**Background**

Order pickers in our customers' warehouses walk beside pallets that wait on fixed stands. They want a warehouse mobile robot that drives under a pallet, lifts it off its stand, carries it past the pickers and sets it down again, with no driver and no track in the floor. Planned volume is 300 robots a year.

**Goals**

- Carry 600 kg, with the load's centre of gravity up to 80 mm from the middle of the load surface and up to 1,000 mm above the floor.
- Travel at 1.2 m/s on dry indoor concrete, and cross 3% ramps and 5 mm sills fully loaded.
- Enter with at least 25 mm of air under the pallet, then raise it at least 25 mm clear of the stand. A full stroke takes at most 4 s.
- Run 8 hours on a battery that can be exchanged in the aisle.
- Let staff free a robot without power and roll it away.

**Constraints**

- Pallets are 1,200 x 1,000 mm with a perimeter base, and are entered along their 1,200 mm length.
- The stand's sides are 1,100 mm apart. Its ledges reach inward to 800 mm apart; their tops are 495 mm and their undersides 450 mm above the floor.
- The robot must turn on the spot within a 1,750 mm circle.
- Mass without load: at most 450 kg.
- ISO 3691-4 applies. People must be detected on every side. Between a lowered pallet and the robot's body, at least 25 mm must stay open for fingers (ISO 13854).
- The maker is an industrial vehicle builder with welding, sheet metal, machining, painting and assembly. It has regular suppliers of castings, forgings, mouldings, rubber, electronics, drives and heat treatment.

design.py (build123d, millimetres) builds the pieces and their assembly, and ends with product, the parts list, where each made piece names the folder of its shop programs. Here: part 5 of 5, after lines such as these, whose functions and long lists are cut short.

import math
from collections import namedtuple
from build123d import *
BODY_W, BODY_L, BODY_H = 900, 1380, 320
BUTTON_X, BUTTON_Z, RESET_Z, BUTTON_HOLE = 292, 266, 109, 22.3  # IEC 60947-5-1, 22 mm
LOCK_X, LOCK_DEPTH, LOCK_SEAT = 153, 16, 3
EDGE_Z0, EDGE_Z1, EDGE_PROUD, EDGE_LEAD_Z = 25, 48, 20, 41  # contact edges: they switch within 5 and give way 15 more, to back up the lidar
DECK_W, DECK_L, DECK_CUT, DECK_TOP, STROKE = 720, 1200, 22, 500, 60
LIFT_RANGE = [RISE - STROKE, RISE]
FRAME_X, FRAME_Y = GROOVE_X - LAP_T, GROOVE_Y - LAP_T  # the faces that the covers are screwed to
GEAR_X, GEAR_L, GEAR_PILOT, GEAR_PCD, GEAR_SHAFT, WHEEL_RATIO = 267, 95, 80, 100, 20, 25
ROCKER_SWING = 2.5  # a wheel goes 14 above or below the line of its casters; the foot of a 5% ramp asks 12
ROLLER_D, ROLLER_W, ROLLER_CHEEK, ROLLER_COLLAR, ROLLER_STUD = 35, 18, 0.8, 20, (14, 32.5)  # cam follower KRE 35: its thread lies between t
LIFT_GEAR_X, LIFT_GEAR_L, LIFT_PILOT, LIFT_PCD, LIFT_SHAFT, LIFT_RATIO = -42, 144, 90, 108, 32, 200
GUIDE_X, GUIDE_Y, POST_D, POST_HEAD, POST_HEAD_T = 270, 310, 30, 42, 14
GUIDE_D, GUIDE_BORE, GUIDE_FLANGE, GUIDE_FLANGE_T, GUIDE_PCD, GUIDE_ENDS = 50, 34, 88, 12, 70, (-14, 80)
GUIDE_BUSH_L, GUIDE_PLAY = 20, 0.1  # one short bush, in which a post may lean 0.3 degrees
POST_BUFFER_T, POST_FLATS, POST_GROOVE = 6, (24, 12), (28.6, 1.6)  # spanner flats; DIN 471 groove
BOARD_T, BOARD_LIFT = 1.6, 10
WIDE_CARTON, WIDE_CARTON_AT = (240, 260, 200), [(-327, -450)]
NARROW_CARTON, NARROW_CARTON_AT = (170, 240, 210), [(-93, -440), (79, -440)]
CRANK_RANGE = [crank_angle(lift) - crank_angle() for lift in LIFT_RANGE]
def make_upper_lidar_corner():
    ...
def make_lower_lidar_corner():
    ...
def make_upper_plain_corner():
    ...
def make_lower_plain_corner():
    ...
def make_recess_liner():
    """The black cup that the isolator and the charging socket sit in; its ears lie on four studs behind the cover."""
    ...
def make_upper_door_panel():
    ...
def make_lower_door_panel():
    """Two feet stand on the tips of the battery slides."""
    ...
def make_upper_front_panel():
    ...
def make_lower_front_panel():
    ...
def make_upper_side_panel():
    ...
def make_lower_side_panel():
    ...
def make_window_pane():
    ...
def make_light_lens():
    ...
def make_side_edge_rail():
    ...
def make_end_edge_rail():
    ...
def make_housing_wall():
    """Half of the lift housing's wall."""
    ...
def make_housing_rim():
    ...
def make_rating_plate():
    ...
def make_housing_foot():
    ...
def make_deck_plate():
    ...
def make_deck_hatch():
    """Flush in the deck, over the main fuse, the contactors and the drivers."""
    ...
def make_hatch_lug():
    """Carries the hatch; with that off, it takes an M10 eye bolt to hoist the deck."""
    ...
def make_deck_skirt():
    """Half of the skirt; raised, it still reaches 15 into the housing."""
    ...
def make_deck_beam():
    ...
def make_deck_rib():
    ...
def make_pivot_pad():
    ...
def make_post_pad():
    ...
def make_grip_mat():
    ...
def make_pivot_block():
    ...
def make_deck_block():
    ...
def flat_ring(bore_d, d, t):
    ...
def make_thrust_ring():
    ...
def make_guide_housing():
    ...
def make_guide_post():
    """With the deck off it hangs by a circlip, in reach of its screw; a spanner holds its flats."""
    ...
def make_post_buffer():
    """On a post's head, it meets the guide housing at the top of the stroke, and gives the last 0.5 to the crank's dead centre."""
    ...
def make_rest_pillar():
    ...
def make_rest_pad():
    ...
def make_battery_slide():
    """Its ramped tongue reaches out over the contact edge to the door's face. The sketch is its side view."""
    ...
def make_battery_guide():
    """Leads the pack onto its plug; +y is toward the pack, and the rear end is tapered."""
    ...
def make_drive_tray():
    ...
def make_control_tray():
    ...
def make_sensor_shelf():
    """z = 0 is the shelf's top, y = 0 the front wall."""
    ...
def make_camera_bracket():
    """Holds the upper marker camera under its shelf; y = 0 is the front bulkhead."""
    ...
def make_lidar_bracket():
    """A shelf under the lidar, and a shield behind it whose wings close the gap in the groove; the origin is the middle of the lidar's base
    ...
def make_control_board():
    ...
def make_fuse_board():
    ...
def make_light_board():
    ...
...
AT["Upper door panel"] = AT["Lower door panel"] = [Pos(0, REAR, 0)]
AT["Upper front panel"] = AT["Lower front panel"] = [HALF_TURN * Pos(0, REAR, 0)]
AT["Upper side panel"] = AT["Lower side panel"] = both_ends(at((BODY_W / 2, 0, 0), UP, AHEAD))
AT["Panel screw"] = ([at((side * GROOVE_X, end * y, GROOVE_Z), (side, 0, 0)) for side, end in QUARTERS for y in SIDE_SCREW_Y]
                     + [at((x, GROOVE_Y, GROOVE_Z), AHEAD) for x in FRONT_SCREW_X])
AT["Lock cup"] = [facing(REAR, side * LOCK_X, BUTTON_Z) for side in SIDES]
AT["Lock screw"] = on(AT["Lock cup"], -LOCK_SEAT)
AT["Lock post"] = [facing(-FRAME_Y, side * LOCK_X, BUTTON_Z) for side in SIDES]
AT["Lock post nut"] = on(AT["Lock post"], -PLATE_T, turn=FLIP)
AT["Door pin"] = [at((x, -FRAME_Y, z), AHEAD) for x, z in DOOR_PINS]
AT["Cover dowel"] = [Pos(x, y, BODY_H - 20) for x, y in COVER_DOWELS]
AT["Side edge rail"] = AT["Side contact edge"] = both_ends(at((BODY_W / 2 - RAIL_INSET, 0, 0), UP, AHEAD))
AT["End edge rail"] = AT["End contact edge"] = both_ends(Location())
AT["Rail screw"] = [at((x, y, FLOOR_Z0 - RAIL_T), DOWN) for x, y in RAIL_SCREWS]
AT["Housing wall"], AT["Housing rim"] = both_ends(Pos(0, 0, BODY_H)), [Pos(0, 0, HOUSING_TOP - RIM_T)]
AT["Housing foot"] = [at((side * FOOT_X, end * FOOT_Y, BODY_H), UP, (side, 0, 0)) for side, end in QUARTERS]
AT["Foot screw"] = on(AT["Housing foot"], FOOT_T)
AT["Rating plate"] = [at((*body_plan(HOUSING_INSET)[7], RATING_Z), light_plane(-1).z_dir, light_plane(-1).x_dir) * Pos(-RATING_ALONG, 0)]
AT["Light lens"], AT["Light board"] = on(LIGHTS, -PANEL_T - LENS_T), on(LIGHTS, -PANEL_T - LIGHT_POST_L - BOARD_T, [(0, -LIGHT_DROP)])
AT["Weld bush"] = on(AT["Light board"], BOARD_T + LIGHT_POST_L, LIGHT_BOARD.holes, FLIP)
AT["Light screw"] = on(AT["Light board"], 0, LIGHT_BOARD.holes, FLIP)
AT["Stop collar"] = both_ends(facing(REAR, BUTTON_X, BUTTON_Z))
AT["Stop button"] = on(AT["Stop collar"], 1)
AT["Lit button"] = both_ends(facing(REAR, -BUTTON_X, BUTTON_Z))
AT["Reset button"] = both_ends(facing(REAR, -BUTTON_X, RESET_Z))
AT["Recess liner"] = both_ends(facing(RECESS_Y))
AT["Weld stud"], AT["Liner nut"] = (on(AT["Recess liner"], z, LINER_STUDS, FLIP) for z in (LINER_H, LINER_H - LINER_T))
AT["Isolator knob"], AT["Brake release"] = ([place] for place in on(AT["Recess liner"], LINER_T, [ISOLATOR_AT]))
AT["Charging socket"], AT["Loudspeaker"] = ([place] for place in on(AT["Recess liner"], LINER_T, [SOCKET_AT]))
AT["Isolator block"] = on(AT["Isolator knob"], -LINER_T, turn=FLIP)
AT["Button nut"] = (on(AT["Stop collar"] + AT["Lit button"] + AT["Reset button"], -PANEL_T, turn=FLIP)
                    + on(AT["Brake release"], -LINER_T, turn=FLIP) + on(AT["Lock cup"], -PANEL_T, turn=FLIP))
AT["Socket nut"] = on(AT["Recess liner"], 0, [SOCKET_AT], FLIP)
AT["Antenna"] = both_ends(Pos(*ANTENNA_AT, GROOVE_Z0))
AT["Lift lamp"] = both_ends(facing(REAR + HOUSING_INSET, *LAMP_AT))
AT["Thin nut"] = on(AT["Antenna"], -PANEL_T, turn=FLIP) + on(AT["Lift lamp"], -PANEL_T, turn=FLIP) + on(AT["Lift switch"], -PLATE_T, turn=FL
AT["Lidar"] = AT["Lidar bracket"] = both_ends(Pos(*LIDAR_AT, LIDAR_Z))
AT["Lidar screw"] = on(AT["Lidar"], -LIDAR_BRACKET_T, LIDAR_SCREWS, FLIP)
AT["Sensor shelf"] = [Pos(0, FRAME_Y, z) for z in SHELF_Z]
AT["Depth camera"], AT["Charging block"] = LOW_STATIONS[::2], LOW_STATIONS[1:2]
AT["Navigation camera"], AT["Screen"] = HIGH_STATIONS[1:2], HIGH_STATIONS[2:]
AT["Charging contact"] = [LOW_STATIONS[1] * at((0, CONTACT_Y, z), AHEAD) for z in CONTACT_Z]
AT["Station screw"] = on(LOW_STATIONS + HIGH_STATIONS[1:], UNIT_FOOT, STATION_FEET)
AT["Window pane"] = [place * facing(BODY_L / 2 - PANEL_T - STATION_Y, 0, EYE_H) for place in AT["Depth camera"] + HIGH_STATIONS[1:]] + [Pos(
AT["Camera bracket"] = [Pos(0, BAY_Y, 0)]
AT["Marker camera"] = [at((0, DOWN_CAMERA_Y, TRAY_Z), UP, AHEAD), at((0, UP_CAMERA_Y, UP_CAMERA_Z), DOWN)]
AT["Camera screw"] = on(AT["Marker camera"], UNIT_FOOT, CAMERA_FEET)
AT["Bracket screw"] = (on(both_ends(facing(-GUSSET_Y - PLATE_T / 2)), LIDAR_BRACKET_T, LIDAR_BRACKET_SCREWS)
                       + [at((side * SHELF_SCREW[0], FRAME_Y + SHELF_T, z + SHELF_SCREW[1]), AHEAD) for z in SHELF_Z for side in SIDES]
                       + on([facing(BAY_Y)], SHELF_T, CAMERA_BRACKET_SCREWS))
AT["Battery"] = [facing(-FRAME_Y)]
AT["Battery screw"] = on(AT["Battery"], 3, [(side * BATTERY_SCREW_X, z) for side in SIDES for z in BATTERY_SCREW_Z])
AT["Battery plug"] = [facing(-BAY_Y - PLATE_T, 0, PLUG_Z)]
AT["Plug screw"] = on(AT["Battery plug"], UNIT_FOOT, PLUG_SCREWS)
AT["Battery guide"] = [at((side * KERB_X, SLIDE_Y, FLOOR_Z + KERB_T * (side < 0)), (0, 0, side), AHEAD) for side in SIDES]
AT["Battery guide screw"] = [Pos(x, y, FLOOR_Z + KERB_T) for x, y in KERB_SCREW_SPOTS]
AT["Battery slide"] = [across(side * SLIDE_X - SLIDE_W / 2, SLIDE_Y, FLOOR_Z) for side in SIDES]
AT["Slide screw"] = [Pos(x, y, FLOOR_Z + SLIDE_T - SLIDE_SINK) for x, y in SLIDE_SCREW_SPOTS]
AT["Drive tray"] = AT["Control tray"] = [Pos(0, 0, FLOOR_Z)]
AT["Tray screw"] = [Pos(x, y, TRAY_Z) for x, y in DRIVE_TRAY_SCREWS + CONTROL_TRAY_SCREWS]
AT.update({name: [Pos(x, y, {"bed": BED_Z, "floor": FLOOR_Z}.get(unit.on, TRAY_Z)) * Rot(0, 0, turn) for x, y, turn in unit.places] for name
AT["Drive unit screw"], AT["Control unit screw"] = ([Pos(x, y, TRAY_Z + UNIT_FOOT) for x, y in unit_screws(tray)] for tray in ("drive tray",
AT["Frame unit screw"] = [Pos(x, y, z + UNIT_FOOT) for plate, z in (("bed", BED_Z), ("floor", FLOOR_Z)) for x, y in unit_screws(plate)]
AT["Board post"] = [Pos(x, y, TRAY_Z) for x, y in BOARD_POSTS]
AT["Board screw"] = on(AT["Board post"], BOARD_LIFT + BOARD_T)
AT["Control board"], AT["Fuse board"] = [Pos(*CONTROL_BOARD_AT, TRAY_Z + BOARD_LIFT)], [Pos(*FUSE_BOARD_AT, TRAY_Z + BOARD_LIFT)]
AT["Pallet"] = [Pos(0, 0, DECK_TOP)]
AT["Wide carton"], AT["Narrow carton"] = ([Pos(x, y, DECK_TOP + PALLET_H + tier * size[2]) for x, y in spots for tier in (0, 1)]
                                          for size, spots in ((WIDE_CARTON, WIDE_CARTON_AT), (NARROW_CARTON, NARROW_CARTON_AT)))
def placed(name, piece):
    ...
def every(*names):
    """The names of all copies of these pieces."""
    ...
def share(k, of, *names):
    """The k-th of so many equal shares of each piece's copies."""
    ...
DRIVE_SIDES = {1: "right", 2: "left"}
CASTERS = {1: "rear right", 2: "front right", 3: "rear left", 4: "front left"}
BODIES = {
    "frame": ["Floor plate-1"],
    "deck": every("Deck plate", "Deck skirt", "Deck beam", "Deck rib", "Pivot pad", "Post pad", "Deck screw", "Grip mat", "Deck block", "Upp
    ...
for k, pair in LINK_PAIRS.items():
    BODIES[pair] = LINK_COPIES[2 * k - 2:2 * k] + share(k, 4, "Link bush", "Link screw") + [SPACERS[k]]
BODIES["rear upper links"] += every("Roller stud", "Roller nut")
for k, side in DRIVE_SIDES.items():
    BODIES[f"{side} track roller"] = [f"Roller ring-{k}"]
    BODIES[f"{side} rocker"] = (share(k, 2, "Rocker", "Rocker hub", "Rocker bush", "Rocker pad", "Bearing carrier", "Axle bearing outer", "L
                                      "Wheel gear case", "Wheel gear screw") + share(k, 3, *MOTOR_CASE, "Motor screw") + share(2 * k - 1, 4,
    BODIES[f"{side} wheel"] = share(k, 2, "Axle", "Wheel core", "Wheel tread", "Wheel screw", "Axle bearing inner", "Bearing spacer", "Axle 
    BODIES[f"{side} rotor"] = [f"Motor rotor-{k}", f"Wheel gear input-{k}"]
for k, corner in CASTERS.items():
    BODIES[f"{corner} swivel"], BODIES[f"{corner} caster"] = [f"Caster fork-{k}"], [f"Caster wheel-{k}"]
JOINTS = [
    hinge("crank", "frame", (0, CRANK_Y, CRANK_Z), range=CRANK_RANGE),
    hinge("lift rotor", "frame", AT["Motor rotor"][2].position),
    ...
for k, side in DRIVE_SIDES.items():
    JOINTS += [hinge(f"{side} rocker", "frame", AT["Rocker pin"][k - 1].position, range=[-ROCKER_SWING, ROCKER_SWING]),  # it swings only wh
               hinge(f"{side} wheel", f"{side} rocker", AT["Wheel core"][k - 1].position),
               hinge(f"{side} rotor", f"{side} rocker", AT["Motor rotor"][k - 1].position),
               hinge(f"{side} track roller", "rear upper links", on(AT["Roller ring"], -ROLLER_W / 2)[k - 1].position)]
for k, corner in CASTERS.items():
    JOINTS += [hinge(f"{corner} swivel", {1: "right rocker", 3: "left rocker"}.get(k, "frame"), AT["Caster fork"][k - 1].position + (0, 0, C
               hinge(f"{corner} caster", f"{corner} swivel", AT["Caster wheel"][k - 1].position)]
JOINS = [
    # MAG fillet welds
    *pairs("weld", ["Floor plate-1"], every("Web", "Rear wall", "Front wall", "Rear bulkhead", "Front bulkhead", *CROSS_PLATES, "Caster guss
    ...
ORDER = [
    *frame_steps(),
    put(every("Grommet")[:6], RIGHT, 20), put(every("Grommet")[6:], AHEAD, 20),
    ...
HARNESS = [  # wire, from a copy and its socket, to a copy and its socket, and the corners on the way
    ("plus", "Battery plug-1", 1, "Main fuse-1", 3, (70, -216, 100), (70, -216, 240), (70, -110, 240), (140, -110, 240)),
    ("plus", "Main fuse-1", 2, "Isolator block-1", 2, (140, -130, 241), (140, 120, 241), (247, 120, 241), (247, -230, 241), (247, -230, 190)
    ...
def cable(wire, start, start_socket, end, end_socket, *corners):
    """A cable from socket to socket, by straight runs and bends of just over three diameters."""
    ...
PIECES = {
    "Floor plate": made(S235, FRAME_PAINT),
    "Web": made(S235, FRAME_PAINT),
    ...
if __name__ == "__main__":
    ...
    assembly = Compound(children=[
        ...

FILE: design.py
        *placed("Knee circlip", make_circlip(23.9, 29, 1.2)),  # Knee circlip
        *placed("Thrust ring", make_thrust_ring()),  # Thrust ring
        *placed("Pivot block", make_pivot_block()),  # Pivot block
        *placed("Deck block", make_deck_block()),  # Deck block
        *placed("Set screw", make_set_screw()),  # Set screw
        *placed("Block screw", make_cap_screw(10, 35)),  # Block screw
        *placed("Guide housing", make_guide_housing()),  # Guide housing
        *placed("Guide bush", make_bush(POST_D, GUIDE_BORE, GUIDE_BUSH_L)),  # Guide bush
        *placed("Guide screw", make_cap_screw(6, 20)),  # Guide screw
        *placed("Guide post", make_guide_post()),  # Guide post
        *placed("Post buffer", make_post_buffer()),  # Post buffer
        *placed("Post circlip", make_circlip(POST_GROOVE[0], 35, 1.5)),  # Post circlip
        *placed("Lift switch", make_lift_switch()),  # Lift switch
        *placed("Rest pillar", make_rest_pillar()),  # Rest pillar
        *placed("Rest screw", make_cap_screw(8, 70)),  # Rest screw
        *placed("Rest pad", make_rest_pad()),  # Rest pad
        *placed("Deck plate", make_deck_plate()),  # Deck plate
        *placed("Deck hatch", make_deck_hatch()),  # Deck hatch
        *placed("Hatch lug", make_hatch_lug()),  # Hatch lug
        *placed("Hatch screw", make_countersunk_screw(16)),  # Hatch screw
        *placed("Deck skirt", make_deck_skirt()),  # Deck skirt
        *placed("Deck beam", make_deck_beam()),  # Deck beam
        *placed("Deck rib", make_deck_rib()),  # Deck rib
        *placed("Pivot pad", make_pivot_pad()),  # Pivot pad
        *placed("Post pad", make_post_pad()),  # Post pad
        *placed("Deck screw", make_button_screw(10, 25)),  # Deck screw
        *placed("Grip mat", make_grip_mat()),  # Grip mat
        *placed("Upper lidar corner", make_upper_lidar_corner()),  # Upper lidar corner
        *placed("Lower lidar corner", make_lower_lidar_corner()),  # Lower lidar corner
        *placed("Upper plain corner", make_upper_plain_corner()),  # Upper plain corner
        *placed("Lower plain corner", make_lower_plain_corner()),  # Lower plain corner
        *placed("Recess liner", make_recess_liner()),  # Recess liner
        *placed("Corner screw", make_button_screw(5, 10)),  # Corner screw
        *placed("Weld stud", make_weld_stud()),  # Weld stud
        *placed("Weld bush", make_weld_bush()),  # Weld bush
        *placed("Liner nut", make_nut(4, 7, 3.2)),  # Liner nut
        *placed("Upper door panel", make_upper_door_panel()),  # Upper door panel
        *placed("Lower door panel", make_lower_door_panel()),  # Lower door panel
        *placed("Upper front panel", make_upper_front_panel()),  # Upper front panel
        *placed("Lower front panel", make_lower_front_panel()),  # Lower front panel
        *placed("Upper side panel", make_upper_side_panel()),  # Upper side panel
        *placed("Lower side panel", make_lower_side_panel()),  # Lower side panel
        *placed("Panel screw", make_button_screw(5, 10)),  # Panel screw
        *placed("Lock cup", make_lock_cup()),  # Lock cup
        *placed("Lock screw", make_button_screw(8, 25)),  # Lock screw
        *placed("Lock post", make_hex_spacer(8, 13, BODY_L / 2 - LOCK_DEPTH - FRAME_Y, 16)),  # Lock post
        *placed("Lock post nut", make_nut(8, 13, 6.8, 2.4)),  # Lock post nut
        *placed("Door pin", make_door_pin()),  # Door pin
        *placed("Cover dowel", make_dowel()),  # Cover dowel
        *placed("Side edge rail", make_side_edge_rail()),  # Side edge rail
        *placed("End edge rail", make_end_edge_rail()),  # End edge rail
        *placed("Side contact edge", make_side_contact_edge()),  # Side contact edge
        *placed("End contact edge", make_end_contact_edge()),  # End contact edge
        *placed("Rail screw", make_button_screw(5, 8)),  # Rail screw
        *placed("Housing wall", make_housing_wall()),  # Housing wall
        *placed("Housing rim", make_housing_rim()),  # Housing rim
        *placed("Rating plate", make_rating_plate()),  # Rating plate
        *placed("Housing foot", make_housing_foot()),  # Housing foot
        *placed("Foot screw", make_cap_screw(6, 10)),  # Foot screw
        *placed("Light lens", make_light_lens()),  # Light lens
        *placed("Light board", make_light_board()),  # Light board
        *placed("Light screw", make_cap_screw(3, 6)),  # Light screw
        *placed("Stop collar", flat_ring(BUTTON_HOLE, 54, 1)),  # Stop collar
        *placed("Stop button", make_stop_button()),  # Stop button
        *placed("Lit button", make_push_button()),  # Lit button
        *placed("Reset button", make_push_button()),  # Reset button
        *placed("Isolator knob", make_rotary_knob()),  # Isolator knob
        *placed("Isolator block", make_isolator_block()),  # Isolator block
        *placed("Brake release", make_rotary_knob()),  # Brake release
        *placed("Charging socket", make_charging_socket()),  # Charging socket
        *placed("Loudspeaker", make_loudspeaker()),  # Loudspeaker
        *placed("Button nut", make_nut(22, 27, 5)),  # Button nut
        *placed("Socket nut", make_nut(30, 35, 5)),  # Socket nut
        *placed("Thin nut", make_nut(12, 17, 4)),  # Thin nut
        *placed("Antenna", make_antenna()),  # Antenna
        *placed("Lift lamp", make_lift_lamp()),  # Lift lamp
        *placed("Lidar", make_lidar()),  # Lidar
        *placed("Lidar bracket", make_lidar_bracket()),  # Lidar bracket
        *placed("Lidar screw", make_cap_screw(4, 10)),  # Lidar screw
        *placed("Sensor shelf", make_sensor_shelf()),  # Sensor shelf
        *placed("Depth camera", make_depth_camera()),  # Depth camera
        *placed("Navigation camera", make_navigation_camera()),  # Navigation camera
        *placed("Screen", make_screen()),  # Screen
        *placed("Charging block", make_charging_block()),  # Charging block
        *placed("Charging contact", make_charging_contact()),  # Charging contact
        *placed("Station screw", make_cap_screw(4, 8)),  # Station screw
        *placed("Window pane", make_window_pane()),  # Window pane
        *placed("Camera bracket", make_camera_bracket()),  # Camera bracket
        *placed("Marker camera", make_marker_camera()),  # Marker camera
        *placed("Camera screw", make_cap_screw(4, 8)),  # Camera screw
        *placed("Bracket screw", make_cap_screw(5, 10)),  # Bracket screw
        *placed("Battery", make_battery()),  # Battery
        *placed("Battery screw", make_cap_screw(6, 10)),  # Battery screw
        *placed("Battery plug", make_battery_plug()),  # Battery plug
        *placed("Plug screw", make_button_screw(5, 8)),  # Plug screw
        *placed("Battery guide", make_battery_guide()),  # Battery guide
        *placed("Battery guide screw", make_cap_screw(5, 40)),  # Battery guide screw
        *placed("Battery slide", make_battery_slide()),  # Battery slide
        *placed("Slide screw", make_countersunk_screw(25)),  # Slide screw
        *placed("Drive tray", make_drive_tray()),  # Drive tray
        *placed("Control tray", make_control_tray()),  # Control tray
        *placed("Tray screw", make_cap_screw(6, 12)),  # Tray screw
        *placed("Servo driver", make_unit("Servo driver", finned=True)),  # Servo driver
        *placed("Contactor", make_unit("Contactor", corner=20)),  # Contactor
        *placed("Bus block", make_unit("Bus block")),  # Bus block
        *placed("Precharge resistor", make_unit("Precharge resistor")),  # Precharge resistor
        *placed("Inertial unit", make_unit("Inertial unit")),  # Inertial unit
        *placed("Computer", make_unit("Computer", finned=True)),  # Computer
        *placed("Safety controller", make_unit("Safety controller")),  # Safety controller
        *placed("Ethernet switch", make_unit("Ethernet switch")),  # Ethernet switch
        *placed("Main fuse", make_unit("Main fuse")),  # Main fuse
        *placed("Charging module", make_unit("Charging module", finned=True)),  # Charging module
        *placed("Buffer battery", make_unit("Buffer battery")),  # Buffer battery
        *placed("Converter 24 V", make_unit("Converter 24 V", finned=True)),  # Converter 24 V
        *placed("Converter 12 V", make_unit("Converter 12 V", finned=True)),  # Converter 12 V
        *placed("Braking resistor", make_unit("Braking resistor", finned=True)),  # Braking resistor
        *placed("Drive unit screw", make_cap_screw(4, 8)),  # Drive unit screw
        *placed("Control unit screw", make_cap_screw(4, 8)),  # Control unit screw
        *placed("Frame unit screw", make_cap_screw(4, 8)),  # Frame unit screw
        *placed("Board post", make_hex_spacer(3, 5.5, BOARD_LIFT, 5)),  # Board post
        *placed("Board screw", make_cap_screw(3, 6)),  # Board screw
        *placed("Control board", make_control_board()),  # Control board
        *placed("Fuse board", make_fuse_board()),  # Fuse board
        *placed("Pallet", make_pallet()),  # Pallet
        *placed("Wide carton", make_carton(*WIDE_CARTON)),  # Wide carton
        *placed("Narrow carton", make_carton(*NARROW_CARTON)),  # Narrow carton
    ])

    product = {
        "name": "Pallet-lifting mobile robot, 600 kg",
        "yearly": 300,
        "pieces": {name: piece if "bought" in piece else {"folder": name.lower().replace(" ", "_"), **piece} for name, piece in PIECES.items()},
        "bodies": BODIES,
        "joins": JOINS,
        "joints": JOINTS,

        "loops": [{"between": ["push rod", "tie frame"], "at": list(REAR_KNEE), "axis": RIGHT},
                  {"between": ["front lower links", "tie frame"], "at": list(FRONT_KNEE), "axis": RIGHT},
                  {"between": ["rear upper links", "deck"], "at": list(TOGGLES[1][0]), "axis": RIGHT},
                  {"between": ["front upper links", "deck"], "at": list(TOGGLES[3][0]), "axis": RIGHT},
                  *[{"type": "slot", "between": ["frame", f"{side} track roller"], "at": list(on(AT["Roller ring"], -ROLLER_W / 2)[k - 1].position), "axis": RIGHT, "along": AHEAD}
                    for k, side in DRIVE_SIDES.items()]],
        "stops": [{"joint": "lift", "at": LIFT_RANGE[1], "between": ["Post buffer-1", "Guide housing-1"]},
                  {"joint": "lift", "at": LIFT_RANGE[0], "between": ["Deck beam-1", "Rest pad-1"]},
                  *[{"joint": f"{side} rocker", "at": swing, "between": [f"Rocker-{k}", buffer]}
                    for k, side in DRIVE_SIDES.items() for swing, buffer in zip((ROCKER_SWING, -ROCKER_SWING), share(k, 2, "Rocker buffer"))]],
        "couples": [{"follows": "lift rotor", "drive": "crank", "ratio": LIFT_RATIO, "between": ["Lift gear input-1", "Lift gear output-1"], "unit": True},
                    *[{"follows": f"{side} rotor", "drive": f"{side} wheel", "ratio": WHEEL_RATIO, "between": [f"Wheel gear input-{k}", f"Wheel gear output-{k}"], "unit": True}
                      for k, side in DRIVE_SIDES.items()]],
        # Lift: the motor gives 2.4 x 200 x 0.85, and the gearbox bears 300; deck and payload ask 250 with friction, at mid-stroke. The brake holds 500.
        "drives": [{"joint": "crank", "by": ["Motor stator-3", "Motor rotor-3"], "rated": 300, "peak": 480, "speed": 50, "brake": True},
                   *[{"joint": f"{side} wheel", "by": [f"Motor stator-{k}", f"Motor rotor-{k}"], "rated": 54, "peak": 85, "speed": 690, "brake": True}
                     for k, side in DRIVE_SIDES.items()]],
        "rolls": {"along": AHEAD, "wheels": [[f"{side} wheel", f"Wheel tread-{k}"] for k, side in DRIVE_SIDES.items()]
                  + [[f"{corner} caster", f"Caster wheel-{k}"] for k, corner in CASTERS.items()]},
        "tools": [{"on": "Deck plate-1", "at": [0, 0, DECK_TOP], "payload_kg": 600}],
        "carries": [{"on": every("Grip mat"), "newtons": 5900}],
        # Rails
        #   48 V battery: pack, plug, 100 A fuse, isolator, bus block; 16 mm2.
        #   48 V charging: the socket (30 A), and the front contacts (40 A) through Contactor-3, feed the charging module's fused diodes. It joins the
        #     battery side of the isolator, so a robot that is switched off charges at its socket and stays dead, and no contact is ever live from the pack.
        #   48 V drives, 60 A, 120 A peak: Contactor-1 and -2 in series, the precharge resistor across the second; a fused 4 mm2 pair to each driver.
        #   24 V, 8 A: Converter 24 V to the fuse board, and from it to the safety controller, control board, Ethernet switch and buffer battery.
        #   24 V buffered, 1 A for 2 h: the buffer battery feeds the brake release alone, which so frees the wheels of a dead robot.
        #   12 V, 8 A: Converter 12 V to the computer, whose USB ports give 5 V to the cameras, inertial unit and screen.
        # Consumers
        #   Motors and encoders, right, left and lift: Servo driver-3, -2 and -1, by a motor and a data cable each; the braking resistor hangs on driver 1.
        #   Brakes, 0.5 A each: three outputs of the fuse board, by a feed cable each. Two tested outputs of the safety controller switch their plus and their minus.
        #   Stop and reset buttons, contact edges, lidars (with their 24 V), the socket's plug-in contact and the brake release: inputs of the safety controller,
        #     which drops both drive contactors, the brakes and, by a lead to each driver, the torque. It works all three contactors and reads their mirror contacts.
        #   Safe speed: each wheel's encoder has a second lead to the safety controller, which picks the lidars' fields by speed and direction, and grants
        #     the narrow docking field, asked for over Ethernet, only at a creep. It tells the control board of every stop.
        #   Lights, lamps, lit buttons, lift switches, CAN of drivers and battery: control board. Lidar data: Ethernet switch. Antennas, loudspeaker: computer.
        "cables": [cable(*row) for row in HARNESS],  # their plugs, and the ties that hold them to ducts, trays and walls, aren't drawn
        "order": ORDER,
        "show": [{"move": {"crank": CRANK_RANGE[1]}, "seconds": 0.9}, {"light": True, "seconds": 0.3}, {"move": {"roll": 700}, "seconds": 1.5},
                 {"move": {"crank": CRANK_RANGE[0]}, "seconds": 1.4}, {"move": {"roll": 0}, "seconds": 1.5}, {"move": {"crank": 0}, "seconds": 0.7}],
        "spec": {"size": [BODY_W + 2 * EDGE_PROUD, None, None], "grams": 380000, "volts": 48, "run_hours": 8,
                 "work": [{"drive": "crank", "by": "motor", "out": "lift", "travel": STROKE, "newtons": 5900, "rated": 300000}]},
    }
